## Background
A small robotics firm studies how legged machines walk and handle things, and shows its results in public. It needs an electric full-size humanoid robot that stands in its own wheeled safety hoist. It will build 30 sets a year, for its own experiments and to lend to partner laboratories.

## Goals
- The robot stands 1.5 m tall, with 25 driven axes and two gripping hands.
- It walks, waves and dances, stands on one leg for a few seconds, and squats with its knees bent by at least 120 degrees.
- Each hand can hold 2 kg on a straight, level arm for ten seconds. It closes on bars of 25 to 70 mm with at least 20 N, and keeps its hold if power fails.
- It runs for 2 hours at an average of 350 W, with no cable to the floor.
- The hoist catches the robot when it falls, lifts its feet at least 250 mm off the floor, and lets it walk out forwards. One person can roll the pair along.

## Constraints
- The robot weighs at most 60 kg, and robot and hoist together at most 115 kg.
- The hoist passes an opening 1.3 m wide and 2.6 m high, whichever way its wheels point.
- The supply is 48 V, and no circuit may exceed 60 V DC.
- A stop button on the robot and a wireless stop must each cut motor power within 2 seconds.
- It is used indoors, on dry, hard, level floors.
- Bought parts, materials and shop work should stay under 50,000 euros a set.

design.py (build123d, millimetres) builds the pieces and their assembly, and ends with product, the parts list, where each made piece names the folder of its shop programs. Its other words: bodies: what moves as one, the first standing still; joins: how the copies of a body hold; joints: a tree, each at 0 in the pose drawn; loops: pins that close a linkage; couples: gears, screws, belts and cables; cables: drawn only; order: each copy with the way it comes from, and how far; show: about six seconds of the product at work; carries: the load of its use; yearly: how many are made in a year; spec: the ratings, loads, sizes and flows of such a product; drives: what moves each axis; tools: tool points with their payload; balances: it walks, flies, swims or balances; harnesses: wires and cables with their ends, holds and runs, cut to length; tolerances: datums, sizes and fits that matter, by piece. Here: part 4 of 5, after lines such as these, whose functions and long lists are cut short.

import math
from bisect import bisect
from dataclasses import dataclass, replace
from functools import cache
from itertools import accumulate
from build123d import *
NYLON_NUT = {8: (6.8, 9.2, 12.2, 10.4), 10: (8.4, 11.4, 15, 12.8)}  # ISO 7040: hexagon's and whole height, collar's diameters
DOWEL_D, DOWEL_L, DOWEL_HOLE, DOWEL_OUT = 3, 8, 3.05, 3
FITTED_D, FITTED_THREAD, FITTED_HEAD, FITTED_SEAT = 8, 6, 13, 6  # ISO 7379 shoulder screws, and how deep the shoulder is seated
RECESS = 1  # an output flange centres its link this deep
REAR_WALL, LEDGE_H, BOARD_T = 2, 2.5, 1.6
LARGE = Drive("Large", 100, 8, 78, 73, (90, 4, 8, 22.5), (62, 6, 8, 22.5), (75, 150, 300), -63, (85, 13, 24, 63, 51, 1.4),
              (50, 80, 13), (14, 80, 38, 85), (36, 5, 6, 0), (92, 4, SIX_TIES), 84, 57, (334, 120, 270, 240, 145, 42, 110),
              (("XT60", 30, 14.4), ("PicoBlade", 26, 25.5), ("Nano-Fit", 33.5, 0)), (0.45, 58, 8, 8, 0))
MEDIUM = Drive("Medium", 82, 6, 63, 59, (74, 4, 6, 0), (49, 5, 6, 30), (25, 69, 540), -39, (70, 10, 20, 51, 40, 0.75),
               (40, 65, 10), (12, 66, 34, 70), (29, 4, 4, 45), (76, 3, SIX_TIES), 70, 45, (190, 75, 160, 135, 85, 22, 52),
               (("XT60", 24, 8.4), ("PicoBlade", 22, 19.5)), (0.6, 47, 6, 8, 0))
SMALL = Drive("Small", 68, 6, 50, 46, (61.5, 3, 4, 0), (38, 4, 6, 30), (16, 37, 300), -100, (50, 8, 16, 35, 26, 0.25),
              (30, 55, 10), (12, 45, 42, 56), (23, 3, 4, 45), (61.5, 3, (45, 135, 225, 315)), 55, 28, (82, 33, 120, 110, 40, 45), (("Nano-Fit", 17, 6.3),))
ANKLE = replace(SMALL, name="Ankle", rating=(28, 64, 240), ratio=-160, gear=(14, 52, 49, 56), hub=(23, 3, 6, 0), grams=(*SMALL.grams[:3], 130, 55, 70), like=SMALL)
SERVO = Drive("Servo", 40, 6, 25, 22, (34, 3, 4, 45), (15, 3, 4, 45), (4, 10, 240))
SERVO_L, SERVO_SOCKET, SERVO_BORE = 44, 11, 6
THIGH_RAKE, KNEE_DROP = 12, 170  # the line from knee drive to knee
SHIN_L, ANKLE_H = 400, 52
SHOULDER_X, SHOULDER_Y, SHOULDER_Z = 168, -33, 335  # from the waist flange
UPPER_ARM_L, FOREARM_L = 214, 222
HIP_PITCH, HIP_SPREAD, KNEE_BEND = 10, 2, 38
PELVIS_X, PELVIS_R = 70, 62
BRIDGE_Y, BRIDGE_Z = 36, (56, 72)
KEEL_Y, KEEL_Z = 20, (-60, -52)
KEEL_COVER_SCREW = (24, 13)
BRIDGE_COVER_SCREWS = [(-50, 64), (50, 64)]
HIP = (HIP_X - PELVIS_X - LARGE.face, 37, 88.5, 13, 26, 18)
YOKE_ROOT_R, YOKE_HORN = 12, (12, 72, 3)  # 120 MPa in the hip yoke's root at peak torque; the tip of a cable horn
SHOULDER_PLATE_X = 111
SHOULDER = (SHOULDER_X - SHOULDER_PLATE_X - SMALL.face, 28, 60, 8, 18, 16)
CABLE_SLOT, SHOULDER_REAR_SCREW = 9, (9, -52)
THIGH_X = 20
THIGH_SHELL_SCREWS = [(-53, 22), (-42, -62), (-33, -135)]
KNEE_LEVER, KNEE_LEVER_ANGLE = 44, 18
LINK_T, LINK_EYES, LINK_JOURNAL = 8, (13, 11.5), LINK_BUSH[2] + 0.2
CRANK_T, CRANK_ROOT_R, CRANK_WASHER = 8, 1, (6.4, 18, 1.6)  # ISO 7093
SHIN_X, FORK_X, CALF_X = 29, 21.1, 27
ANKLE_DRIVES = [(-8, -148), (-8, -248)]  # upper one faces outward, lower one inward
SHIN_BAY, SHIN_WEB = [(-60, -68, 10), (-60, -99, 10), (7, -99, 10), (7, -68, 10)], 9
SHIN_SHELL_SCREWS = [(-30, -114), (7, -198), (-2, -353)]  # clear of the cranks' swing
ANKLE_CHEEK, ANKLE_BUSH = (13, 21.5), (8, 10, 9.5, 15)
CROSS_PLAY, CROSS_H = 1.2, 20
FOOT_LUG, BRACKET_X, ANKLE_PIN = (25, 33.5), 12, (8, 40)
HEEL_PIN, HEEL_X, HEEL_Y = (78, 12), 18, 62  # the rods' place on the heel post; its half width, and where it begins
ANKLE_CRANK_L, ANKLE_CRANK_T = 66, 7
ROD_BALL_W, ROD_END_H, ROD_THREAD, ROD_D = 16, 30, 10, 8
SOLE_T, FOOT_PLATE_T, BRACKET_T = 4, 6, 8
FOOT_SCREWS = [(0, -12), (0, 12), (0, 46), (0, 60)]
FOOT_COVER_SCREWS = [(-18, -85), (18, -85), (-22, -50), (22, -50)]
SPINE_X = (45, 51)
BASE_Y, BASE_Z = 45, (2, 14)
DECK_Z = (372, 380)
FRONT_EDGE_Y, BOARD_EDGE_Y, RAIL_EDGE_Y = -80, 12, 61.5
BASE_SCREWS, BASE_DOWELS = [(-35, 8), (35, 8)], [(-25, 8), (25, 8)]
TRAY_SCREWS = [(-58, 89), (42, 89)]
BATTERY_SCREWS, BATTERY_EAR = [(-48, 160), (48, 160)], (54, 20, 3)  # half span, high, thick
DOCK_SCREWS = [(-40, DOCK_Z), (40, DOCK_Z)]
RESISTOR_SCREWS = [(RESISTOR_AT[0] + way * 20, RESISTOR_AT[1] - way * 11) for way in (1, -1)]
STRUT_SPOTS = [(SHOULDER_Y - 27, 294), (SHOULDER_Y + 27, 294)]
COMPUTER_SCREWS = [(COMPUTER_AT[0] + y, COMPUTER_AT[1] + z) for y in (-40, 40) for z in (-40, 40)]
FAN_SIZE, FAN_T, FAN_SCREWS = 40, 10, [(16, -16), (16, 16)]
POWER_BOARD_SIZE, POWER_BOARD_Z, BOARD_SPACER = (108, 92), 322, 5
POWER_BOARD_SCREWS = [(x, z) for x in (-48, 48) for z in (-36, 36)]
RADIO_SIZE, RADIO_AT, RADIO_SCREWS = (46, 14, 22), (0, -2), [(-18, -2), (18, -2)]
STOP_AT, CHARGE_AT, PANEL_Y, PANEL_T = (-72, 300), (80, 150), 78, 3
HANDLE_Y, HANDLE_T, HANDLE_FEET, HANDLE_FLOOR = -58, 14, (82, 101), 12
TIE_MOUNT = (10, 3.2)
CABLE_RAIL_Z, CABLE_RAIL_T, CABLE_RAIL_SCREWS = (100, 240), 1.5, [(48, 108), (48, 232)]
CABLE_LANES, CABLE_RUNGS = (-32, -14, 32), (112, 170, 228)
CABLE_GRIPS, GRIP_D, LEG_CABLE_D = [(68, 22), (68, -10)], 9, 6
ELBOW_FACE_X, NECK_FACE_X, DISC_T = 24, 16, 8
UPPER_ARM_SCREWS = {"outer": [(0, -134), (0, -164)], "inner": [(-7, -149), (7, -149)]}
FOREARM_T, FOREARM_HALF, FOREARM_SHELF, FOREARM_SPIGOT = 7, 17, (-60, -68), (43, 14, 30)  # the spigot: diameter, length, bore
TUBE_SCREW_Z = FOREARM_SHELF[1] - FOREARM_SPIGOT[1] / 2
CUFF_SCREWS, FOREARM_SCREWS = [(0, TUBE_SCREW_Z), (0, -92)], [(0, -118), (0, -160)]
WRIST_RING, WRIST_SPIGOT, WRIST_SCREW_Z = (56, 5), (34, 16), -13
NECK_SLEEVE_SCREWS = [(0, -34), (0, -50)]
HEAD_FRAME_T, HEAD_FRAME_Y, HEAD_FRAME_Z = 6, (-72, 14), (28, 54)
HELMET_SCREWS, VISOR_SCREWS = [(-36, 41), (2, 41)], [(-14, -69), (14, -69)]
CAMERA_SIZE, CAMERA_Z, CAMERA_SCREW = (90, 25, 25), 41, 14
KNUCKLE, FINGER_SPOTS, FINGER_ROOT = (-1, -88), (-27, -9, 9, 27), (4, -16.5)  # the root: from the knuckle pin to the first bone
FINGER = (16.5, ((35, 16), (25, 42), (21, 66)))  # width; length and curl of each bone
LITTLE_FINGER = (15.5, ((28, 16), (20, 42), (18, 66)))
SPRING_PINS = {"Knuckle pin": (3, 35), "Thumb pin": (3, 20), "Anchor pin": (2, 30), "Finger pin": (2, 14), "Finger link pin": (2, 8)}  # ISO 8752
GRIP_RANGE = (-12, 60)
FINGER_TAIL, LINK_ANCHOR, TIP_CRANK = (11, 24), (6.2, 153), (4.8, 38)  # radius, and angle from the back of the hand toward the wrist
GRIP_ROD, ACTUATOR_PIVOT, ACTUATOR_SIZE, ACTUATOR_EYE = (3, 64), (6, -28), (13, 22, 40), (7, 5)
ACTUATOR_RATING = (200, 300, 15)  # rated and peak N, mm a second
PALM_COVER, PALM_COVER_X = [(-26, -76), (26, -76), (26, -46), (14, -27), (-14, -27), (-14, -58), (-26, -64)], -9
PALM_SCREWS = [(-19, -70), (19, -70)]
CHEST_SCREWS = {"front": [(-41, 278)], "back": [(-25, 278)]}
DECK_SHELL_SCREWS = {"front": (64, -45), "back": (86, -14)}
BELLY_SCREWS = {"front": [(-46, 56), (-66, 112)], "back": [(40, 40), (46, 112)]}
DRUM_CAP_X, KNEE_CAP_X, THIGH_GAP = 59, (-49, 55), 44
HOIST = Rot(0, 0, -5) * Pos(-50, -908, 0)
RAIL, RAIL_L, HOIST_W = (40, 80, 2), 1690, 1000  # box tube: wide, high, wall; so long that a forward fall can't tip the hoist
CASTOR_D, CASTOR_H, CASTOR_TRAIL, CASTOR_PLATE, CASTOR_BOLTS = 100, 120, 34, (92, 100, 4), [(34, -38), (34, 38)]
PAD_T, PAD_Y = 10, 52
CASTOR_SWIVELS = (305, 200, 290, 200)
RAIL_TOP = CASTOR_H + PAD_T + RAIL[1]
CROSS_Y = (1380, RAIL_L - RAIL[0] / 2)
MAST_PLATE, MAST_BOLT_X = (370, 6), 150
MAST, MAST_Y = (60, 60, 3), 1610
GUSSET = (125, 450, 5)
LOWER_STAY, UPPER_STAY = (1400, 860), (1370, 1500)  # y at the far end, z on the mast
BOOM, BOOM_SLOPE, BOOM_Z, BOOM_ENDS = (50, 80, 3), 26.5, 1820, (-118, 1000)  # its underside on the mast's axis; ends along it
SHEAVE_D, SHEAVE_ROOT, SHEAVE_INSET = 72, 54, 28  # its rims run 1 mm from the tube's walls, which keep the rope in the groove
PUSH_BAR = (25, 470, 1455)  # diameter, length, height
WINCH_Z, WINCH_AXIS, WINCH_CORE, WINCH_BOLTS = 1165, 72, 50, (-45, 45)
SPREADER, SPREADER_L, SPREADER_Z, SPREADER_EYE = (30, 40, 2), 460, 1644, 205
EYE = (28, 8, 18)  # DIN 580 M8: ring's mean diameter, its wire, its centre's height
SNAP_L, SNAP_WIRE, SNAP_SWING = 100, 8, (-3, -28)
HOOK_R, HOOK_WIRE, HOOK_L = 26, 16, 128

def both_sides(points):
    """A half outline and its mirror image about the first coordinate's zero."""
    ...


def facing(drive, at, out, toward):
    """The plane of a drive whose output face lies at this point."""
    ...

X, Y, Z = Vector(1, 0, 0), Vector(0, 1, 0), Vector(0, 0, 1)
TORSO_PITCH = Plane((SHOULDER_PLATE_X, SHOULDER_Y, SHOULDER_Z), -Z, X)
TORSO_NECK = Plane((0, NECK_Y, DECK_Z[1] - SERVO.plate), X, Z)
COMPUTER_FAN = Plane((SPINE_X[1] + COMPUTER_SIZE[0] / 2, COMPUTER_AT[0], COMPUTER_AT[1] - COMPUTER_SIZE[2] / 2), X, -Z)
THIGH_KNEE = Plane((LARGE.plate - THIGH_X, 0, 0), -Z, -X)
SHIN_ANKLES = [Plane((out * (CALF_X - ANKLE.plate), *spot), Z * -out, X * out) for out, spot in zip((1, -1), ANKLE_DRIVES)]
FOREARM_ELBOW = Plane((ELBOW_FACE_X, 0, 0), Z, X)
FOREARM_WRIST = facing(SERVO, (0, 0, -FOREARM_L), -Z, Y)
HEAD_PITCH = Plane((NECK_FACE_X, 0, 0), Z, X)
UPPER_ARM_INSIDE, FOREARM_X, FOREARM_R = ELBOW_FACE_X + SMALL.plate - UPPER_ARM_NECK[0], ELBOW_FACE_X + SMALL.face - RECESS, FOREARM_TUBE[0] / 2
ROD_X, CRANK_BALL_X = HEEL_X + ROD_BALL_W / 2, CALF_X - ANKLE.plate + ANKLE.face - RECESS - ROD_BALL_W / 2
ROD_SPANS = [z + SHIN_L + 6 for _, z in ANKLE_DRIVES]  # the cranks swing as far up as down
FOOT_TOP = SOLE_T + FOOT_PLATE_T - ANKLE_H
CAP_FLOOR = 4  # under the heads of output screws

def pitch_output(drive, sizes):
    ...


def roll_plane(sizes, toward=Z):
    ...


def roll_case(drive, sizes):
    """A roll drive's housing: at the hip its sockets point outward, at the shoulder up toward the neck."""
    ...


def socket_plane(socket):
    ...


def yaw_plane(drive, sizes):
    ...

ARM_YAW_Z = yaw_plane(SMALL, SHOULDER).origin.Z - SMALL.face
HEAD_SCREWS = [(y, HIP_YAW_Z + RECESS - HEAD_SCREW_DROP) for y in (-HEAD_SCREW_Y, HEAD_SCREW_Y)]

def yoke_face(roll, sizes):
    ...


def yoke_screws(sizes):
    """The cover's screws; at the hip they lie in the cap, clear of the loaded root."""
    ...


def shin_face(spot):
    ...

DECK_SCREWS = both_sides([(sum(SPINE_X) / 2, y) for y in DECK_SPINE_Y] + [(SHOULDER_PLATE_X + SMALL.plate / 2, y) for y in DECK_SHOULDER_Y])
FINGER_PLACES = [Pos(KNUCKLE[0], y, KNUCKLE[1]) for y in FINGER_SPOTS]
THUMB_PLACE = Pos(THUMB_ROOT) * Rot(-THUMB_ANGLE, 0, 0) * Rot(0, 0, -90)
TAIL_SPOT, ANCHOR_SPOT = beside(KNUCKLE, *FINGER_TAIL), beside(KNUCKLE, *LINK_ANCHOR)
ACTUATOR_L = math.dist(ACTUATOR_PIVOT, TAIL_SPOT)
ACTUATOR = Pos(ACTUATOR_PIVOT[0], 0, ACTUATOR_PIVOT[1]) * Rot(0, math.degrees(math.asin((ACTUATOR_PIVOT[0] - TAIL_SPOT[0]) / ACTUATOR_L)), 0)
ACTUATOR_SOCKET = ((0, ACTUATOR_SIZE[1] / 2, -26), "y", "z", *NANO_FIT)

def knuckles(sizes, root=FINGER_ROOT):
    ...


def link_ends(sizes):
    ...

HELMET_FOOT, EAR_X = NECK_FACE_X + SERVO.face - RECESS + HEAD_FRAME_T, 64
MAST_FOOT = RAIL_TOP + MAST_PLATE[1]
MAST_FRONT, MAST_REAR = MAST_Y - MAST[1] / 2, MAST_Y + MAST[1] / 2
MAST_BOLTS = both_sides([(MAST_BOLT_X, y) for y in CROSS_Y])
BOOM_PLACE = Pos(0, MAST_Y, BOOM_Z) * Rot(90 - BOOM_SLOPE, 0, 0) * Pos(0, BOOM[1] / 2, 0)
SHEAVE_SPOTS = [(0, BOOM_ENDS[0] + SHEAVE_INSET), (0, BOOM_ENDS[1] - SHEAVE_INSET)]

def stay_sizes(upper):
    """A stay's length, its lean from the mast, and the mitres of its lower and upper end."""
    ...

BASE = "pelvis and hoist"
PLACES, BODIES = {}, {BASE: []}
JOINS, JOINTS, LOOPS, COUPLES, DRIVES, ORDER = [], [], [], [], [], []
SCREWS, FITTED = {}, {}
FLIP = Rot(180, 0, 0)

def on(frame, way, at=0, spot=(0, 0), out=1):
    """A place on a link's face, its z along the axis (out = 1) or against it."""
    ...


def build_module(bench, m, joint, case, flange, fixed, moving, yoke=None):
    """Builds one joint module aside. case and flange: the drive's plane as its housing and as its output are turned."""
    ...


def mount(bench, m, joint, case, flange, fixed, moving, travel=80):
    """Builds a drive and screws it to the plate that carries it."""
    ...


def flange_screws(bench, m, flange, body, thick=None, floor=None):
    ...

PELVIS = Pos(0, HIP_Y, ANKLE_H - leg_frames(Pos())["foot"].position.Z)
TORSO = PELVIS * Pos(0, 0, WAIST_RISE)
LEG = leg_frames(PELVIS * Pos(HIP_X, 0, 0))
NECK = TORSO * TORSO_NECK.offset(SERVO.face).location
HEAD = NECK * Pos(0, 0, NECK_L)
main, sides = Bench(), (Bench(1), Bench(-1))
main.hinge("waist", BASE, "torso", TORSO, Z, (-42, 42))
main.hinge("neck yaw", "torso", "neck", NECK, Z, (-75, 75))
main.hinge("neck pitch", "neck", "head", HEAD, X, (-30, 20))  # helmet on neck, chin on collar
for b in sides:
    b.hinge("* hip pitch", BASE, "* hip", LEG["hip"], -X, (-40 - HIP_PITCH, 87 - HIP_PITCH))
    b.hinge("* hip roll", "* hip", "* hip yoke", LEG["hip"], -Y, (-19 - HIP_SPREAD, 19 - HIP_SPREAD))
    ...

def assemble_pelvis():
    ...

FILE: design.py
def assemble_torso():
    for b, computer in zip(sides, ("Motion computer", "Vision computer")):
        wall = b.aside("* cage side")
        wall.put(f"{b.hand} spine plate", TORSO, "torso", even="x")
        wall.put(computer, TORSO, "torso", X, even="x")
        wall.face_screws("Countersunk", 3, 12, TORSO, "x", SPINE_X[0], COMPUTER_SCREWS, -1, "torso")
        fan = TORSO * COMPUTER_FAN.location
        wall.step([wall.place("Fan frame", fan, "torso"), wall.place("Fan rotor", fan, "torso")], fan, Z, 30)
        wall.face_screws("Cap", 3, 16, fan, "z", FAN_T, FAN_SCREWS, 1, "torso")
        wall.step([wall.place("Shoulder strut", on(TORSO, "x", SPINE_X[1], spot), "torso") for spot in STRUT_SPOTS], TORSO, X)
        wall.face_screws("Countersunk", 4, 14, TORSO, "x", SPINE_X[0], STRUT_SPOTS, -1, "torso")
        if b.side < 0:
            wall.put("Brake resistor", TORSO, "torso", -X, even="x")
            wall.face_screws("Cap", 3, 8, TORSO, "x", SPINE_X[0] - 2.5, RESISTOR_SCREWS, -1, "torso")
        blade = b.aside("* shoulder mount")
        blade.put("Shoulder plate", TORSO * Pos(0, 0 if b.side > 0 else 2 * SHOULDER_Y, 0), "torso")
        mount(blade, SMALL, "* shoulder pitch", TORSO * TORSO_PITCH.location, b.arm["shoulder"] * pitch_output(SMALL, SHOULDER).location, "torso", "* shoulder")
        wall.fit(blade, TORSO, X, 80)
        wall.face_screws("Countersunk", 4, 14, TORSO, "x", SHOULDER_PLATE_X + SMALL.plate, STRUT_SPOTS, 1, "torso")
        b.dowels("Dowel pin", [on(TORSO, "x", SPINE_X[0] + DOWEL_OUT - DOWEL_L, spot) for spot in BASE_DOWELS], "Torso base-1", "torso")
        b.fit(wall, TORSO, X)
        b.face_screws("Countersunk", 5, 16, TORSO, "x", SPINE_X[1], BASE_SCREWS, 1, "torso")
    main.put("Battery tray", TORSO, "torso", -Y, 160)
    for b in sides:
        b.face_screws("Countersunk", 3, 12, TORSO, "x", SPINE_X[1], TRAY_SCREWS, 1, "torso")
    rail = main.aside("cable rail set")
    rail.put("Cable rail", TORSO, "torso")
    rail.put("Battery dock", TORSO, "torso", -Y)
    rail.face_screws("Button", 3, 5, TORSO, "y", RAIL_EDGE_Y + CABLE_RAIL_T, DOCK_SCREWS, 1, "torso")
    main.fit(rail, TORSO, Y)
    main.face_screws("Button", 3, 8, TORSO, "y", RAIL_EDGE_Y + CABLE_RAIL_T, both_sides(CABLE_RAIL_SCREWS), 1, "torso")
    deck = main.aside("deck")
    deck.put("Shoulder deck", TORSO, "torso")
    mount(deck, SERVO, "neck yaw", TORSO * TORSO_NECK.location, TORSO * TORSO_NECK.location, "torso", "neck")
    deck.put("Stop receiver", TORSO, "torso", -Z)
    deck.face_screws("Countersunk", 3, 14, TORSO, "z", DECK_Z[1], RADIO_SCREWS, 1, "torso")
    main.fit(deck, TORSO, Z)
    main.face_screws("Countersunk", 3, 14, TORSO, "z", DECK_Z[1], DECK_SCREWS, 1, "torso")
    board = TORSO * Plane((0, BOARD_EDGE_Y + BOARD_SPACER, POWER_BOARD_Z), -X, Y).location
    main.step([main.place("Board spacer", board * Pos(x, z, -BOARD_SPACER), "torso") for x, z in POWER_BOARD_SCREWS], board)
    main.put("Power board", board, "torso")
    main.face_screws("Cap", 3, 12, board, "z", BOARD_T, POWER_BOARD_SCREWS, 1, "torso")
    main.put("Battery", TORSO, "torso", -Y, 170)
    main.face_screws("Cap", 3, 10, TORSO, "y", FRONT_EDGE_Y - BATTERY_EAR[2], BATTERY_SCREWS, -1, "torso")


def assemble_saddle(b, limb, m, sizes, frame, rolled):
    b.put(f"{limb.title()} bracket", frame, f"* {limb}", X, even="z")
    flange_screws(b, m, frame * pitch_output(m, sizes).location, f"* {limb}", floor=CAP_FLOOR)
    mount(b, m, f"* {limb} roll", frame * roll_case(m, sizes).location, rolled * roll_plane(sizes).location, f"* {limb}", f"* {limb} yoke", 100)


def build_yoke(b, limb, yaw, sizes, rolled, flange, child):
    yoke = (f"{limb.title()} yoke", rolled, sizes[5])
    return build_module(b, yaw, f"* {limb} yaw", rolled * yaw_plane(yaw, sizes).location, flange, f"* {limb} yoke", child, yoke)


def build_foot(b):
    foot, cross, frame = b.aside("* foot set"), LEG["cross"], LEG["foot"]
    bracket = foot.put("Foot bracket", frame, "* foot", even="x")
    for out in (1, -1):
        JOINS.append([foot.put("Ankle bush", on(frame, "y", out * FOOT_LUG[0], out=-out), "* foot", Z, 20), bracket, "press"])
    foot.put("Ankle cross", cross, "* ankle cross", even="x")
    for out in (1, -1):
        foot.put("Ankle shoulder screw", on(cross, "y", out * (FOOT_LUG[0] - CROSS_PLAY - FITTED_SEAT), out=out), "* ankle cross", Z, 28)
    plate = foot.put("Foot plate", frame, "* foot", -Z, even="x")
    foot.face_screws("Countersunk", 5, 14, frame, "z", FOOT_TOP - FOOT_PLATE_T, FOOT_SCREWS, -1, "* foot")
    shoe = b.aside("* foot cover set")
    cover = shoe.put("Foot cover", frame, "* foot", even="x")
    shoe.step(inserts := [shoe.place("Insert", on(frame, "z", FOOT_TOP, spot, -1), "* foot") for spot in FOOT_COVER_SCREWS], frame, -Z)
    JOINS.extend([insert, cover, "press"] for insert in inserts)  # melted in
    foot.fit(shoe, frame, Z, 80)
    foot.face_screws("Countersunk", 3, 10, frame, "z", FOOT_TOP - FOOT_PLATE_T, FOOT_COVER_SCREWS, -1, "* foot")
    JOINS.append([foot.put("Sole", frame, "* foot", -Z, even="x"), plate, "glue"])
    return foot


def build_shin(b):
    shin, frame = b.aside("* shin set"), LEG["shin"]
    bone = shin.put(f"{b.hand} shin frame", frame, "* shin", even="x")
    for out in (1, -1):
        JOINS.append([shin.put("Ankle bush", on(frame, "x", out * ANKLE_CHEEK[0], (0, -SHIN_L), -out), "* shin", Z, 12), bone, "press"])
    shin.fit(build_foot(b), LEG["cross"], -Z)
    shin.dowels("Ankle pin", [on(LEG["cross"], "x", -ANKLE_PIN[1] / 2)], f"Ankle cross-{len(PLACES['Ankle cross'])}", "* ankle cross", 60)
    for k, word, out in ((1, "lower", -1), (0, "upper", 1)):
        plane = SHIN_ANKLES[k]
        crank, rod, span = f"* {word} ankle crank", f"* {word} ankle rod", ROD_SPANS[k]
        heel = (frame.inverse() * LEG["foot"] * Pos(out * ROD_X, *HEEL_PIN)).position
        hub = Vector(out * CRANK_BALL_X, *ANKLE_DRIVES[k])
        base = Vector(0, heel.Y - hub.Y, heel.Z - hub.Z)
        angle = math.acos((ANKLE_CRANK_L ** 2 + base.length ** 2 - span ** 2 + (heel.X - hub.X) ** 2) / (2 * ANKLE_CRANK_L * base.length))
        lever = base.normalized().rotate(Axis.X, math.degrees(angle))
        tip, flange = hub + lever * ANKLE_CRANK_L, frame * Plane(plane.origin, lever, plane.z_dir).location
        b.hinge(crank, "* shin", crank, flange, Z)
        mount(shin, ANKLE, crank, frame * plane.location, flange, "* shin", crank)
        shin.put("Ankle crank", flange, crank)
        flange_screws(shin, ANKLE, flange, crank, ANKLE_CRANK_T)
        link, line = b.aside(rod + " set"), frame * Plane((tip + heel) / 2, X.cross(tip - heel), tip - heel).location
        link.put(("Long", "Short")[k] + " ankle rod", line, rod)
        seats = (flange * Pos(ANKLE_CRANK_L, 0, ANKLE.face - RECESS) * FLIP, on(LEG["foot"], "x", out * HEEL_X, HEEL_PIN, out))
        for end, seat, body in zip((line, line * FLIP), seats, (crank, "* foot")):
            link.put("Lock nut", end * Pos(0, 0, span / 2 - ROD_END_H - 3), rod)
            link.step([link.place("Rod end", end * Pos(0, 0, span / 2), rod), link.place("Rod end ball", seat * Pos(0, 0, ROD_BALL_W / 2), body)], end)
        shin.fit(link, LEG["cross"], Y)
        for seat, body, reach in zip(seats, (crank, "* foot"), (ROD_BALL_W + ANKLE_CRANK_T, 25)):
            shin.screws("Button", 6, reach, [seat * Pos(0, 0, ROD_BALL_W)], body)
        b.hinge(rod, crank, rod, line * Pos(0, 0, span / 2), Z, type="ball")
        LOOPS.append({"between": [b.named(rod), b.named("* foot")], "type": "ball", "at": b.point(frame, heel), "axis": b.way(LEG["foot"], X)})
    return shin


def assemble_leg(b):
    rolled, frame = LEG["yoke"], LEG["thigh"]
    yaw = rolled * yaw_plane(MEDIUM, HIP).location
    assemble_saddle(b, "hip", LARGE, HIP, LEG["hip"], rolled)
    b.fit(build_yoke(b, "hip", MEDIUM, HIP, rolled, yaw, "* thigh"), rolled, -Y, 130)
    flange_screws(b, LARGE, rolled * roll_plane(HIP).location, "* hip yoke", HIP[3])
    b.put("Thigh head", rolled, "* thigh", -Z, even="x")
    flange_screws(b, MEDIUM, yaw, "* thigh", floor=CAP_FLOOR)

    thigh, knee = b.aside("* thigh set"), on(frame, "x", 0, (0, -KNEE_DROP))
    bone = thigh.put(f"{b.hand} thigh frame", frame, "* thigh", even="x")
    for out in (1, -1):
        JOINS.append([thigh.put("Knee bush", on(knee, "z", out * THIGH_X, out=out), "* thigh"), bone, "press"])
    lever = (-Z).rotate(Axis.X, KNEE_BEND + KNEE_LEVER_ANGLE)
    flange = frame * Plane(THIGH_KNEE.origin, lever, -X).location
    b.hinge("* knee crank", "* thigh", "* knee crank", flange, -Z)
    mount(thigh, LARGE, "* knee crank", frame * THIGH_KNEE.location, flange, "* thigh", "* knee crank")
    journal = flange * Pos(KNEE_LEVER, 0, LARGE.face - RECESS + CRANK_T + LINK_JOURNAL)
    thigh.put("Knee crank", flange, "* knee crank")
    flange_screws(thigh, LARGE, flange, "* knee crank", CRANK_T)
    b.fit(thigh, rolled, -Z)
    for out in (1, -1):
        b.step([b.place("Thigh shoulder screw", on(rolled, "x", out * (THIGH_X - FITTED_SEAT), spot, out), "* thigh") for spot in HEAD_SCREWS], rolled, X * out)

    b.fit(build_shin(b), LEG["shin"], -Z, 70)
    JOINS.append([b.put("Knee pin", knee, "* shin", -Z, 70), f"{b.hand} shin frame-1", "press"])
    b.put("Knee pin cap", knee, "* shin")
    b.screws("Countersunk", 6, 12, [knee * Pos(0, 0, SHIN_X)], "* shin")
    link, eye = b.aside("* knee link set"), frame * Plane(lever * KNEE_LEVER - X * (SHIN_X + 1.1), -Z, -X).location
    bar = link.put("Knee link", eye, "* knee link")
    link.step(bushes := [link.place(piece, eye * Pos(x, 0, 0) * FLIP, "* knee link") for piece, x in (("Crank bush", 0), ("Link bush", KNEE_DROP))], eye, -Z)
    JOINS.extend([bush, bar, "press"] for bush in bushes)
    b.fit(link, eye)
    b.put("Link pin", eye * Pos(KNEE_DROP, 0, -1.1), "* shin")
    b.put("Crank washer", journal, "* knee crank")
    b.screws("Button", 6, 12, [journal * Pos(0, 0, CRANK_WASHER[2])], "* knee crank")
    b.hinge("* knee link", "* knee crank", "* knee link", eye, Z)
    LOOPS.append({"between": [b.named("* knee link"), b.named("* shin")], "at": b.point(eye, (KNEE_DROP, 0, 0)), "axis": b.way(eye)})


def dress_leg(b):
    b.put("Hip cover", LEG["yoke"], "* hip yoke", -Y, 80, "x")
    b.shell_screws(LEG["yoke"], "y", yoke_face(LARGE, HIP), yoke_screws(HIP), -1, "* hip yoke")
    for out, half in ((1, "outer"), (-1, "inner")):
        b.put(f"{b.hand} shin {half} shell", LEG["shin"], "* shin", X * out, 60, "x")
        for face in (CALF_X, ANKLE_CHEEK[1]):
            b.shell_screws(LEG["shin"], "x", out * face, [spot for spot in SHIN_SHELL_SCREWS if shin_face(spot) == face], out, "* shin")
    for out, half in ((1, "outer"), (-1, "inner")):
        shell = b.put(f"{b.hand} thigh {half} shell", LEG["thigh"], "* thigh", X * out, 80, "x")
        b.shell_screws(LEG["thigh"], "x", out * THIGH_X, THIGH_SHELL_SCREWS, out, "* thigh")
        caps = [(f"Knee {half} cap", KNEE_CAP_X[out > 0], -KNEE_DROP)] + [("Drum cap", DRUM_CAP_X, 0)] * (out > 0)
        for piece, x, z in caps:
            JOINS.append([b.put(piece, LEG["thigh"] * Plane((x, 0, z), Z, X * out).location, "* thigh"), shell, "glue"])


def dress_torso():
    for piece, way in (("Pelvis front cover", -1), ("Pelvis rear cover", 1)):
        main.put(piece, PELVIS, BASE, Y * way, 120)
        main.shell_screws(PELVIS, "z", KEEL_Z[0], both_sides([(KEEL_COVER_SCREW[0], way * KEEL_COVER_SCREW[1])]), -1, BASE)
    main.shell_screws(PELVIS, "y", BRIDGE_Y, BRIDGE_COVER_SCREWS, 1, BASE)
    front, back = main.aside("chest"), main.aside("back")
    JOINS.append([front.put("Chest shell", TORSO, "torso"), front.put("Collar", TORSO, "torso"), "glue"])
    back.put("Back shell", TORSO, "torso")
    panel = on(TORSO, "y", PANEL_Y, STOP_AT)
    back.step([back.place("Stop button", panel, "torso"), back.place("Stop button head", panel, "torso")], panel)
    back.put("Stop button nut", panel * Pos(0, 0, -PANEL_T - 4), "torso", -Z, 40)
    inlet = on(TORSO, "y", PANEL_Y - PANEL_T, CHARGE_AT)
    back.step(socket := [back.place(f"Charge socket{part}", inlet, "torso") for part in ("", " insert", " pins")], inlet, -Z, 30)
    JOINS.extend([[socket[1], socket[0], "press"], [socket[2], socket[1], "press"]])  # as sold
    back.put("Charge socket nut", inlet * Pos(0, 0, PANEL_T - 2), "torso")
    for half, way, upper, lower in (("front", -1, front, "Belly plate"), ("back", 1, back, "Loin shell")):
        main.put(lower, TORSO, "torso", Y * way, 160)
        main.fit(upper, TORSO, Y * way, 160)
        main.shell_screws(TORSO, "z", DECK_Z[1], both_sides([DECK_SHELL_SCREWS[half]]), 1, "torso")
        for b in sides:
            b.shell_screws(TORSO, "x", SPINE_X[1], BELLY_SCREWS[half], 1, "torso")
            b.shell_screws(TORSO, "x", SHOULDER_PLATE_X + SMALL.plate, CHEST_SCREWS[half], 1, "torso")


def build_arm(b):
    """The arm from the shoulder yoke to the wrist ring."""
    arm, (_, rolled, upper, fore, hand) = b.aside("* arm set"), b.arm.values()
    post = upper * Pos(0, 0, ARM_YAW_Z)
    yaw, wrist = post * facing(SMALL, (0, 0, 0), -Z, -X).location, hand * facing(SERVO, (0, 0, 0), -Z, X).location
    arm.fit(build_yoke(b, "shoulder", SMALL, SHOULDER, rolled, yaw, "* upper arm"), rolled)
    arm.put("Upper arm link", post, "* upper arm", -Z)
    flange_screws(arm, SMALL, yaw, "* upper arm", DISC_T)
    mount(arm, SMALL, "* elbow", upper * Pos(0, 0, -UPPER_ARM_L) * FOREARM_ELBOW.location, fore * FOREARM_ELBOW.location, "* upper arm", "* forearm", 20)
    arm.put(f"{b.hand} upper arm outer shell", upper, "* upper arm", X, even="x")
    arm.shell_screws(upper, "x", ELBOW_FACE_X + SMALL.plate, UPPER_ARM_SCREWS["outer"], 1, "* upper arm")
    lower = b.aside("* forearm set")
    lower.put("Forearm tube", fore, "* forearm")
    mount(lower, SERVO, "* wrist", fore * FOREARM_WRIST.location, wrist, "* forearm", "* hand", 160)
    lower.put("Forearm link", fore, "* forearm")
    for way, out in (("x", -1), ("y", 1), ("y", -1)):  # the cuff's screw is the fourth
        lower.face_screws("Button", 3, 8, fore, way, out * FOREARM_R, [(0, TUBE_SCREW_Z)], out, "* forearm")
    arm.fit(lower, fore, X)
    flange_screws(arm, SMALL, fore * FOREARM_ELBOW.location, "* forearm", FOREARM_T)
    arm.put(f"{b.hand} upper arm inner shell", upper, "* upper arm", -X, 80, "x")
    arm.shell_screws(upper, "x", UPPER_ARM_INSIDE, UPPER_ARM_SCREWS["inner"], -1, "* upper arm")
    for piece, screws, even in ((f"{b.hand} elbow cuff", CUFF_SCREWS, "x"), ("Forearm shell", FOREARM_SCREWS, "y")):
        arm.put(piece, fore, "* forearm", -Z, 270, even)
        arm.shell_screws(fore, "x", FOREARM_R, screws, 1, "* forearm")
    arm.put(f"{b.hand} shoulder rear shell", rolled, "* shoulder yoke", Y, 60, "x")
    for out in (1, -1):  # on the robot, the inner one is reached with the arm swung out
        arm.shell_screws(rolled, "x", out * (SMALL.d / 2 + 1), [SHOULDER_REAR_SCREW], out, "* shoulder yoke")
    arm.put("Wrist ring", hand, "* hand", -Z)
    flange_screws(arm, SERVO, wrist, "* hand", floor=13)
    return arm


def build_hand(b):
    hand, frame = b.aside("* hand set"), b.arm["hand"]
    palm = hand.put(f"{b.hand} palm", frame, "* hand", even="x")

    def pin(bench, piece, place, spot, middle, host, body):
        out = -1 if middle < 0 else 1
        JOINS.append([bench.put(piece, on(place, "y", middle + out * SPRING_PINS[piece][1] / 2, spot, out), body, Z, 70), host, "press"])

    hand.step(inserts := [hand.place("Insert", on(frame, "x", PALM_COVER_X, spot, -1), "* hand") for spot in PALM_SCREWS], frame, -X)
    JOINS.extend([insert, palm, "press"] for insert in inserts)  # melted in
    jack = frame * ACTUATOR
    hand.step(actuator := [hand.place("Hand actuator", jack, "* hand actuator", "x"), hand.place("Hand actuator rod", jack * Pos(0, 0, -ACTUATOR_L), "* hand actuator rod")], jack, Z, 95)
    pin(hand, "Knuckle pin", frame, ACTUATOR_PIVOT, 0, palm, "* hand")
    b.hinge("* grip", "* hand", "* fingers", frame * FINGER_PLACES[1], Y, GRIP_RANGE)
    fingers = []
    for word, place in zip(("index", "middle", "ring", "little"), FINGER_PLACES):
        (piece, sizes), at = ("Little finger", LITTLE_FINGER) if word == "little" else ("Finger", FINGER), frame * place
        finger, tip, link = b.aside(f"* {word} finger set"), f"* {word} fingertip", f"* {word} finger link"
        (anchor, crank), middle = link_ends(sizes), knuckles(sizes)[1]
        end = finger.put(piece + "tip", at, tip)
        slope = math.degrees(math.atan2(anchor[0] - crank[0], anchor[1] - crank[1]))
        finger.put(piece + " link", at * Pos(anchor[0], 0, anchor[1]) * Rot(0, slope, 0), link)
        pin(finger, "Finger link pin", at, crank, 0, end, tip)
        fingers.append(finger.put(piece, at, "* fingers"))
        pin(finger, "Finger pin", at, middle, 0, fingers[-1], "* fingers")
        hand.fit(finger, frame, -Z, 30)
        b.hinge(tip, "* fingers", tip, at * Pos(middle[0], 0, middle[1]), Y)
        b.hinge(link, "* hand", link, at * Pos(anchor[0], 0, anchor[1]), Y)
        LOOPS.append({"between": [b.named(link), b.named(tip)], "at": b.point(at, (crank[0], 0, crank[1])), "axis": b.way(at, Y)})
    for piece, spot in (("Knuckle pin", KNUCKLE), ("Anchor pin", ANCHOR_SPOT)):
        for side in (1, -1):
            pin(hand, piece, frame, spot, side * (SPRING_PINS[piece][1] / 2 + 1), palm, "* hand")
    rod = hand.put("Grip rod", on(frame, "y", -GRIP_ROD[1] / 2, TAIL_SPOT), "* fingers", Z, 80)
    JOINS.extend([rod, finger, "glue"] for finger in fingers)
    b.hinge("* hand actuator", "* hand", "* hand actuator", jack, Y)
    b.hinge("* hand actuator rod", "* hand actuator", "* hand actuator rod", jack, -Z * b.side, type="slide")
    LOOPS.append({"between": [b.named("* hand actuator rod"), b.named("* fingers")], "at": b.point(jack, (0, 0, -ACTUATOR_L)), "axis": b.way(frame, Y)})
    (rated, peak, speed), lever = ACTUATOR_RATING, FINGER_TAIL[0] * math.cos(math.radians(GRIP_RANGE[1] - FINGER_TAIL[1]))
    DRIVES.append({"joint": b.named("* grip"), "by": actuator, "rated": round(rated * lever / 1000, 1), "peak": round(peak * lever / 1000, 1), "speed": int(math.degrees(speed / FINGER_TAIL[0]))})
    hand.put("Thumb", frame * THUMB_PLACE, "* hand", -Z)
    pin(hand, "Thumb pin", frame * THUMB_PLACE, (0, 0), 0, palm, "* hand")
    return hand


def assemble_arm(b):
    rolled = b.arm["yoke"]
    b.fit(build_arm(b), rolled, -Y, 130)
    flange_screws(b, SMALL, rolled * roll_plane(SHOULDER).location, "* shoulder yoke", SHOULDER[3])
    b.put(f"{b.hand} shoulder front shell", rolled, "* shoulder yoke", -Y, 60, "x")
    b.shell_screws(rolled, "y", yoke_face(SMALL, SHOULDER), yoke_screws(SHOULDER), -1, "* shoulder yoke")
    b.fit(build_hand(b), b.arm["hand"], -Z, 30)
    for out in (1, -1):
        b.shell_screws(b.arm["hand"], "y", out * WRIST_SPIGOT[0] / 2, [(0, WRIST_SCREW_Z)], out, "* hand")
    b.put(f"{b.hand} palm cover", b.arm["hand"], "* hand", -X, 20, "x")
    b.shell_screws(b.arm["hand"], "x", PALM_COVER_X, PALM_SCREWS, -1, "* hand")


def assemble_head():
    neck = main.aside("neck set")
    neck.put("Neck bracket", NECK * FLIP, "neck")
    neck.put("Neck sleeve", NECK, "neck", -Z, 90)
    neck.shell_screws(NECK * FLIP, "x", NECK_FACE_X + SERVO.plate, NECK_SLEEVE_SCREWS, 1, "neck")
    main.fit(neck, NECK)
    flange_screws(main, SERVO, TORSO * TORSO_NECK.location, "neck", DISC_T)
    mount(main, SERVO, "neck pitch", HEAD * HEAD_PITCH.location, HEAD * HEAD_PITCH.location, "neck", "head")
    eyes = main.aside("camera mount")
    eyes.put("Head frame", HEAD, "head")
    eyes.put("Depth camera", HEAD, "head", -Y)
    eyes.face_screws("Cap", 3, 10, HEAD, "y", HEAD_FRAME_Y[0] + HEAD_FRAME_T, both_sides([(CAMERA_SCREW, CAMERA_Z)]), 1, "head")
    eyes.put("Visor", HEAD, "head", -Y, 110)
    eyes.shell_screws(HEAD, "z", HEAD_FRAME_Z[0], VISOR_SCREWS, -1, "head")
    main.fit(eyes, HEAD, X, 110)
    flange_screws(main, SERVO, HEAD * HEAD_PITCH.location, "head", HEAD_FRAME_T)


def dress_head():
    for b in sides:
        helmet = b.put(f"{b.hand} helmet half", HEAD, "head", X, 46, "x")
        b.shell_screws(HEAD, "x", HELMET_FOOT, HELMET_SCREWS, 1, "head")
        JOINS.append([b.put(f"{b.hand} ear panel", HEAD, "head", X, 20, "x"), helmet, "glue"])
    for b in sides:
        b.put("Lifting handle", TORSO * Pos(0, HANDLE_Y, 0), "torso", Z, 20)
        b.face_screws("Cap", 6, 20, TORSO, "z", DECK_Z[1] + HANDLE_FLOOR, [(foot, HANDLE_Y) for foot in HANDLE_FEET], 1, "torso")


def bolt_through(bench, d, seats, grip, body):
    bench.screws("Hexagon", d, 5 * math.ceil((grip + NYLON_NUT[d][1] + 2.5) / 5), seats, body)
    bench.step([bench.place(f"Nut M{d}", seat * Pos(0, 0, -grip) * FLIP, body) for seat in seats], seats[0], -Z, 30)


SHEAVES = [HOIST * BOOM_PLACE * Pos(0, *spot) for spot in SHEAVE_SPOTS]
WINCH = HOIST * Plane((0, MAST_REAR, WINCH_Z), Z, Y).location
ROPE_R = SHEAVE_ROOT / 2 + 3
ROPE_DROP = SHEAVES[1].position - Vector(main.way(HOIST, Y)) * ROPE_R
BAR = Pos(ROPE_DROP.X, ROPE_DROP.Y, SPREADER_Z)
EYE_SEAT = SPREADER[1] / 2 + EYE[2] + (EYE[0] - EYE[1]) / 2 - 0.05
SNAPS = [BAR * Pos(x, 0, -EYE_SEAT - EYE[1] / 2) * Rot(0, swing, 0) * Pos(0, 0, EYE[1] / 2) for x, swing in zip((SPREADER_EYE, -SPREADER_EYE), SNAP_SWING)]
HOOK = BAR * Pos(0, 0, EYE_SEAT - HOOK_WIRE - 0.1) * Rot(0, 0, 90)


def assemble_hoist():
    base, mast, bar = main.aside("hoist base"), main.aside("hoist mast"), main.aside("spreader set")
    weld = lambda piece, *others: JOINS.extend([piece, other, "weld"] for other in others)  # MIG fillets
    track = (HOIST_W - RAIL[0]) / 2
    rails = [HOIST * Pos(x, RAIL_L, RAIL_TOP - RAIL[1] / 2) * Rot(90, 0, 0) for x in (track, -track)]
    legs = [base.put("Hoist leg", rails[0], BASE)]
    base.step(members := [base.place("Cross member", HOIST * Plane((0, y, RAIL_TOP - RAIL[1] / 2), Y, X).location, BASE) for y in CROSS_Y], HOIST, -X)
    legs.append(base.put("Hoist leg", rails[1], BASE, -X))
    for member in members:
        weld(member, *legs)
    corners = [HOIST * Pos(x, y, CASTOR_H) for x in (track, -track) for y in (PAD_Y, RAIL_L - PAD_Y)]
    base.step(pads := [base.place("Castor pad", corner, BASE) for corner in corners], HOIST, -Z)
    for k, (corner, swivel) in enumerate(zip(corners, CASTOR_SWIVELS)):
        weld(pads[k], legs[k // 2])
        fork = corner * Rot(0, 0, swivel)
        wheel = on(fork, "y", 0, (-CASTOR_TRAIL, CASTOR_D / 2 - CASTOR_H))
        swivels, rolls = f"castor {k + 1} fork", f"castor {k + 1} wheel"
        brake = [base.place("Castor brake", fork, swivels)] if k % 2 else []
        base.step([base.place("Castor plate", corner, BASE), base.place("Castor fork", fork, swivels), base.place("Castor wheel", wheel, rolls), *brake], HOIST, -Z)
        main.hinge(swivels, BASE, swivels, corner, Z)
        main.hinge(rolls, swivels, rolls, wheel, Z)
        for spot in both_sides(CASTOR_BOLTS):
            base.face_screws("Button", 8, 12, corner, "z", -CASTOR_PLATE[2], [spot], -1, BASE)
            base.by_way(corner, Z * -12.05, Vector(spot) * 1.5)
    for rail, leg in zip(rails, legs):
        for end in (FLIP, Pos(0, 0, RAIL_L)):
            JOINS.append([base.put("Tube plug", rail * end, BASE), leg, "press"])  # plugs hold by soft ribs, which are left off

    plate = mast.put("Mast plate", HOIST * Pos(0, 0, RAIL_TOP), BASE)
    post = mast.put("Mast", HOIST * Pos(0, MAST_Y, 0), BASE)
    weld(post, plate)
    for turn in (0, 180):
        weld(mast.put("Gusset", HOIST * Pos(0, MAST_Y, MAST_FOOT) * Rot(0, 0, turn) * Pos(MAST[0] / 2, GUSSET[2] / 2, 0) * Rot(90, 0, 0), BASE, X, 200), post, plate)
    weld(mast.put("Lower stay", HOIST * Pos(0, LOWER_STAY[0], MAST_FOOT) * Rot(stay_sizes(False)[1], 0, 0), BASE, X, 250), post, plate)
    weld(boom := mast.put("Boom", HOIST * BOOM_PLACE, BASE, Y), post)
    weld(mast.put("Upper stay", HOIST * Pos(0, MAST_FRONT, UPPER_STAY[1]) * Rot(stay_sizes(True)[1], 0, 0), BASE, X, 100), post, boom)
    across = HOIST * Plane((0, MAST_REAR + PUSH_BAR[0] / 2, PUSH_BAR[2]), Y, X).location
    weld(handle := mast.put("Push bar", across, BASE, X), post)
    for out in (1, -1):
        JOINS.append([mast.put("Bar plug", on(across, "z", out * PUSH_BAR[1] / 2, out=out), BASE), handle, "press"])
    for sheave, along in zip(SHEAVES, (-Y, Y)):
        mast.put("Sheave", on(sheave, "x"), BASE, along, 80)
    bolt_through(mast, 10, [on(sheave, "x", BOOM[0] / 2) for sheave in SHEAVES], BOOM[0], BASE)
    drum = WINCH * Plane((0, 0, WINCH_AXIS), -X, -Y).location
    mast.step([mast.place("Mast sleeve", WINCH * Pos(z, 0, MAST[2] - MAST[1]), BASE) for z in WINCH_BOLTS], WINCH)
    mast.step(winch := [mast.place("Winch frame", WINCH, BASE), mast.place("Winch drum", drum, "winch drum")], WINCH)
    bolt_through(mast, 8, [WINCH * Pos(z, 0, -MAST[1]) * FLIP for z in WINCH_BOLTS], MAST[1] + 3, BASE)
    base.step([base.place("Base sleeve", HOIST * Pos(x, y, RAIL_TOP - RAIL[1] + RAIL[2]), BASE) for x, y in MAST_BOLTS], HOIST, Z, 90)
    base.fit(mast, HOIST)
    bolt_through(base, 10, [HOIST * Pos(x, y, MAST_FOOT) for x, y in MAST_BOLTS], MAST_PLATE[1] + RAIL[1], BASE)
    main.fit(base, HOIST, Y, 1200)

    bar.put("Spreader", BAR * Plane((0, 0, 0), Y, X).location, "spreader")
    for x, turn in ((0, Pos()), (SPREADER_EYE, FLIP * Rot(0, 0, 90)), (-SPREADER_EYE, FLIP * Rot(0, 0, 90))):
        seat = BAR * Pos(x, 0, 0) * turn * Pos(0, 0, SPREADER[1] / 2)
        hanger = [bar.place("Hanger bolt", seat, "spreader"), bar.place("Snap hook", SNAPS[x < 0], "spreader")] if x else [bar.place("Eye bolt", seat, "spreader")]
        bar.step(hanger, seat)
        bar.put("Nut M8", seat * Pos(0, 0, -SPREADER[1]) * FLIP, "spreader")
    JOINS.append([bar.put("Load hook", HOOK * Pos(0, 0, HOOK_WIRE), "spreader"), "Eye bolt-1", "linked"])
    main.fit(bar, HOIST, -Y, 300)
    main.hinge("winch", BASE, "winch drum", drum, Z, (0, 900), holds_by=winch)  # geared, with a load brake; its crank is drawn on the drum
    JOINTS.append({"name": "rope", "type": "cord", "on": BASE, "moves": "spreader", "at": list(ROPE_DROP), "axis": [0, 0, -1]})
    COUPLES.append({"follows": "rope", "drive": "winch", "ratio": -math.radians(WINCH_CORE / 2 + 2), "drum": winch[1]})


assemble_pelvis()
assemble_torso()
for b in sides:
    assemble_leg(b)
    assemble_saddle(b, "shoulder", SMALL, SHOULDER, b.arm["shoulder"], b.arm["yoke"])
assemble_head()
dress_torso()
for b in sides:
    dress_leg(b)
    assemble_arm(b)
dress_head()
assemble_hoist()


HARNESSES = []
THREADED = {"fitted_in_place": True}  # the crimped contacts pass a bore, and go into their housing after it
LEG_BUS, WAIST_BUS, SHIN_BUS, ARM_BUS, NECK_BUS = ("AWG12", 20), ("AWG18", 5), ("AWG20", 6), ("AWG22", 5), ("AWG24", 3)  # size of the 48 V pair, amps of its fuse


def via(b, frame, *points):
    return [b.point(frame, at) for at in points]


def outlet(ref):
    return {"board": "Power board-1", "ref": ref, "keyed": "numbered sleeve and cut length"}


def port(b, joint, side, first=1, **more):
    """One of a drive's two bus sockets; they lie in parallel."""
    fitted, more = FITTED[b.named(joint)], more | {"keyed": "both sockets carry the same bus"}
    if "board" in fitted:
        return {"board": fitted["board"], "ref": f"J{first + (side * b.side > 0)}"} | more
    return plug(b, fitted["servo"], "Nano-Fit 1x4", fitted["case"], ((side * SERVO_SOCKET, 0, -SERVO_L), "-z", "y"), **more)


def can_port(b, joint, side, **more):
    """On the large and medium drives, the CAN socket beside each power socket."""
    return port(b, joint, side, 3, **more)


def plug(b, copy, kind, frame, socket, **more):
    mouth = frame * socket_plane(socket).location
    return {"on": copy, "by": kind, "at": b.point(mouth), "out": b.way(mouth), "row": b.way(mouth, X)} | more


def fix_to(b, host, piece, seat, join):
    """Puts a cable holder on its host, in the step after the host's own."""
    name = b.place(piece, seat, next(body for body, copies in BODIES.items() if host in copies))
    for steps in (ORDER, *(group["steps"] for group in ORDER if "steps" in group)):
        for k in [k for k, step in enumerate(steps) if host in step.get("put", ())]:
            steps.insert(k + 1, {"put": [name], "from": b.way(seat), "travel": 20})
    JOINS.append([name, host, join])
    return name


def tie(b, host, frame, at, up, along, bundle=5):
    seat = frame * Plane(at, along, up).location
    return {"tie": fix_to(b, host, "Tie mount", seat, "glue"), "at": b.point(seat, (0, 0, TIE_MOUNT[1] + bundle / 2)), "along": b.way(seat, X)}


def tape(b, host, frame, at):
    return {"by": "tape", "on": host, "at": b.point(frame, at), "along": b.way(frame)}  # glass cloth, where no mount fits under the shell

def grip(b, spot):
    seat = on(PELVIS, "x", PELVIS_X + LARGE.plate, spot)  # the cable wedges its halves in the hole; drawn as one ring
    return {"by": fix_to(b, f"{b.hand} pelvis plate-1", "Cable grip", seat, "press"), "at": b.point(seat, (0, 0, -3)), "along": b.way(seat)}


def rail_ties(x, bundle):
    top, low = ({"tie": "Cable rail-1", "at": main.point(TORSO, (x, RAIL_EDGE_Y + CABLE_RAIL_T + bundle / 2 + 0.2, z)), "along": [0, 0, 1]} for z in CABLE_RUNGS[::-2])
    return top, CABLE_RUNGS[-1] - CABLE_RUNGS[0] + 1, low


def own(b, piece):
    return f"{piece}-{1 if b.side > 0 else 2}"


def harness(name, after, conductors, *way, cover=None, **branches):
    """One run from end "a" to end "b": free lengths, points and holds lie between them. A branch leaves its first (0) or last (-1) hold for an end of its own."""
    holds = {f"h{k}": stop for k, stop in enumerate(way[1:-1]) if isinstance(stop, dict)}
    stops = ["a", *(f"h{k}" if isinstance(stop, dict) else stop for k, stop in enumerate(way[1:-1])), "b"]
    runs = [{"via": stops} | ({"cover": cover} if cover else {}), *({"via": [list(holds)[k], *rest, end], "cover": "twisted"} for end, (k, *rest, _) in branches.items())]
    HARNESSES.append({"name": name, "after": after, "ends": {"a": way[0], "b": way[-1]} | {end: branch[-1] for end, branch in branches.items()}, "holds": holds, "runs": runs} | conductors)


def wires(*rows, ends="ab", skip=0):
    """Pin to like pin: net, size and colour, amps. PTFE is thin enough for the contacts' insulation crimps."""
    return {"wires": [[net, f"{ends[0]}.{pin + skip}", f"{ends[1]}.{pin}", f"{size} PTFE flex", amps] for pin, (net, size, amps) in enumerate(rows, 1)]}


def together(*sets):
    return {"wires": [wire for conductors in sets for wire in conductors["wires"]]}


def bus_rows(kind, chain=None, supply="+48V"):
    (size, amps), plus, high, low = kind, *(f"{chain}_{net.strip('+')}>{net}" if chain else net for net in (supply, "CANH", "CANL"))
    return (plus, f"{size} red", amps), ("GND", f"{size} black", amps), (high, "AWG26 yellow", 0.05), (low, "AWG26 green", 0.05)


def bus(*kind, **nets):
    return wires(*bus_rows(*kind, **nets))


def leg_bus(chain=None):
    plus, minus, *can = bus_rows(LEG_BUS, chain)
    return together(wires(minus, plus), wires(*can, ends="cd"))


def wire_leg(b):
    hip, yoke, thigh, shin = (LEG[link] for link in ("hip", "yoke", "thigh", "shin"))
    roll_cover, back, d = FITTED[b.named("* hip roll")]["cover"], -HIP[1] - LARGE.z_end, LEG_CABLE_D
    thigh_frame, shin_frame = f"{b.hand} thigh frame-1", f"{b.hand} shin frame-1"
    horns = [{"tie": own(b, "Hip yoke"), "at": b.point(yoke, (side * YOKE_HORN[0], YOKE_HORN[1] - 2, -80.6)), "along": b.way(yoke, Y)} for side in (-1, 1)]
    power, can = ("J2", "J14") if b.side > 0 else ("J3", "J15")
    harness(f"{b.hand} leg feed", "Power board-1", leg_bus(f"{b.hand.upper()}_LEG"),
            outlet(power), 75, *via(b, TORSO, (34, 64, 270)), *rail_ties(b.side * CABLE_LANES[2], d),
            125, *via(b, TORSO, (33, 62, 80), (36, 42, 58), (39, 24, 38)), tie(b, "Torso base-1", TORSO, (37, 39, BASE_Z[1]), Z, Y, d),
            205, *via(b, TORSO, (44, 84, 24), (88, 110, 8), (116, 86, -38)), grip(b, CABLE_GRIPS[0]),
            85, *via(b, PELVIS, (22, 70, 16)), port(b, "* hip pitch", 1, **THREADED), cover="braid",
            c=(0, 100, *via(b, TORSO, (46, 58, 280)), outlet(can)), d=(-1, 95, *via(b, PELVIS, (22, 62, 27)), can_port(b, "* hip pitch", 1, **THREADED)))
    harness(f"{b.hand} hip pitch to roll", b.named("@* hip roll module"), leg_bus(),
            port(b, "* hip pitch", -1, **THREADED), 85, *via(b, PELVIS, (22, 70, -12)), grip(b, CABLE_GRIPS[1]),
            125, *via(b, hip, (-25, 72, 8)), tie(b, roll_cover, hip, (14, back, 12), Y, X, d),
            90, *via(b, hip, (46, 52, 12), (68, 44, 14)), port(b, "* hip roll", 1), cover="braid",
            c=(0, 95, *via(b, PELVIS, (22, 62, -22)), can_port(b, "* hip pitch", -1, **THREADED)), d=(-1, 50, *via(b, hip, (40, 38, 24)), can_port(b, "* hip roll", 1)))
    harness(f"{b.hand} hip roll to yaw", b.named("@* hip yaw module"), leg_bus(),
            port(b, "* hip roll", -1), 95, *via(b, hip, (68, 44, -12), (46, 52, -8)), tie(b, roll_cover, hip, (13, back, -14), Y, 2 * X + Z, d),
            150, *via(b, hip, (-18, 58, -30), (-18, 96, -54)), horns[0], 24, port(b, "* hip yaw", -1), cover="braid",
            c=(0, 55, *via(b, hip, (40, 38, -20)), can_port(b, "* hip roll", -1)), d=(-1, 50, can_port(b, "* hip yaw", -1)))
    harness(f"{b.hand} hip yaw to knee", b.named("@* thigh set"), leg_bus(),
            port(b, "* hip yaw", 1), 24, horns[1], 200, *via(b, yoke, (32, 96, -86), (70, 78, -106), (54, 44, -138)), *via(b, thigh, (31, 40, 72)), tie(b, thigh_frame, thigh, (THIGH_X, 39, 44), X, Z, d),
            48, tape(b, thigh_frame, thigh, (THIGH_X + d / 2, 53.6, 0)), 115, *via(b, thigh, (30, 48, -40), (44, 30, -70)), port(b, "* knee crank", -1), cover="braid",
            c=(0, 50, can_port(b, "* hip yaw", 1)), d=(-1, 90, *via(b, thigh, (38, 48, -30), (48, 34, -50)), can_port(b, "* knee crank", -1)))
    harness(f"{b.hand} knee to ankle", b.named("@* shin set"), bus(SHIN_BUS, supply="BRANCH_48V>+48V"),
            port(b, "* knee crank", 0, 5), 65, tie(b, thigh_frame, thigh, (THIGH_X, 2, -100), X, 4 * Z + Y, 3.6),
            180, *via(b, thigh, (35, -14, -165)), *via(b, shin, (33, -22, -42)), tie(b, shin_frame, shin, (SHIN_WEB, -30, -90), X, 2 * Z + Y, 3.6),
            64, tape(b, shin_frame, shin, (4, -47.5, -148)), 101, *via(b, shin, (-4, -42, -180), (-18, -22, -198)), port(b, "* upper ankle crank", -1), cover="braid")
    harness(f"{b.hand} ankle link", b.named("@* upper ankle crank module"), bus(SHIN_BUS),
            port(b, "* upper ankle crank", 1), 98, *via(b, shin, (-20, -8, -197), (20, -10, -199)), port(b, "* lower ankle crank", -1), cover="twisted")


def wire_arm(b):
    shoulder, yoke, upper, fore, hand = b.arm.values()
    elbow = upper * Pos(0, 0, -UPPER_ARM_L)
    harness(f"{b.hand} arm feed", "Power board-1", bus(ARM_BUS, f"{b.hand.upper()}_ARM"),
            outlet("J5" if b.side > 0 else "J6"), 100, *via(b, TORSO, (58, 48, 331), (66, 26, 305)), tie(b, f"{b.hand} spine plate-1", TORSO, (SPINE_X[1], 2, 280), X, Y, 3),
            50, *via(b, TORSO, (58, -22, 286)), port(b, "* shoulder pitch", 1), cover="twisted")
    harness(f"{b.hand} shoulder pitch to roll", b.named("@* shoulder roll module"), bus(ARM_BUS),
            port(b, "* shoulder pitch", -1), 338, *via(b, TORSO, (50, -39, 290), (38, -37, 305), (42, -33, 331), (60, -33, 335)),
            *via(b, shoulder, (-52, 0, 0), (-41, 10, 0), (-39, 32, 6), (-39, 34, 26)), port(b, "* shoulder roll", 1, **THREADED), cover="twisted")
    harness(f"{b.hand} shoulder roll to yaw", b.named("@* arm set"), bus(ARM_BUS),
            port(b, "* shoulder roll", -1), 65, *via(b, shoulder, (-24, 34, 34), (-12, 38, 26)),
            tie(b, FITTED[b.named("* shoulder roll")]["cover"], shoulder, (10, -SHOULDER[1] - SMALL.z_end, 12), Y, X - Z, 3.6),
            112, *via(b, shoulder, (28, 48, -14), (26, 56, -42)), port(b, "* shoulder yaw", 1), cover="braid")
    harness(f"{b.hand} shoulder yaw to elbow", b.named("@* elbow module"), bus(ARM_BUS),
            port(b, "* shoulder yaw", -1), 215, *via(b, yoke, (-6, 39, -48), (-4, 28, -41), (0, 8, -42), (0, 0, -56), (0, 0, -112)),
            *via(b, upper, (-14, 14, -136), (-24, 18, -150)), port(b, "* elbow", -1, **THREADED), cover="twisted")
    harness(f"{b.hand} elbow to wrist", b.named("@* forearm set"), bus(ARM_BUS),
            port(b, "* elbow", 1), 228, *via(b, elbow, (-33, -6, 41), (-39, -3, 28), (-39, 0, 8), (-28, 0, 0)),
            *via(b, fore, (26, 0, 0), (36, 0, -9), (35, 0, -32), (29, 0, -43)), tie(b, own(b, "Forearm link"), fore, (FOREARM_X, 7, FOREARM_SHELF[0] + 7.5), -X, Y - Z, 2.4),
            140, *via(b, fore, (18, 13, -56), (7, 7, -68)), port(b, "* wrist", 1, **THREADED), cover="twisted")
    harness(f"{b.hand} wrist to hand", b.named("@* forearm set"), bus(ARM_BUS),
            port(b, "* wrist", -1), 190, *via(b, fore, (-4, -11, -150), (-8, -2, -146), (0, 0, -165), (0, 0, -220)), *via(b, hand, (0, 0, -20), (-4.5, 6, -33), (-4.5, 18, -45), (0, 26, -53)),
            plug(b, own(b, "Hand actuator"), "Nano-Fit 1x4", hand * ACTUATOR, ACTUATOR_SOCKET, after=b.named("@* hand set"), **THREADED), cover="twisted")
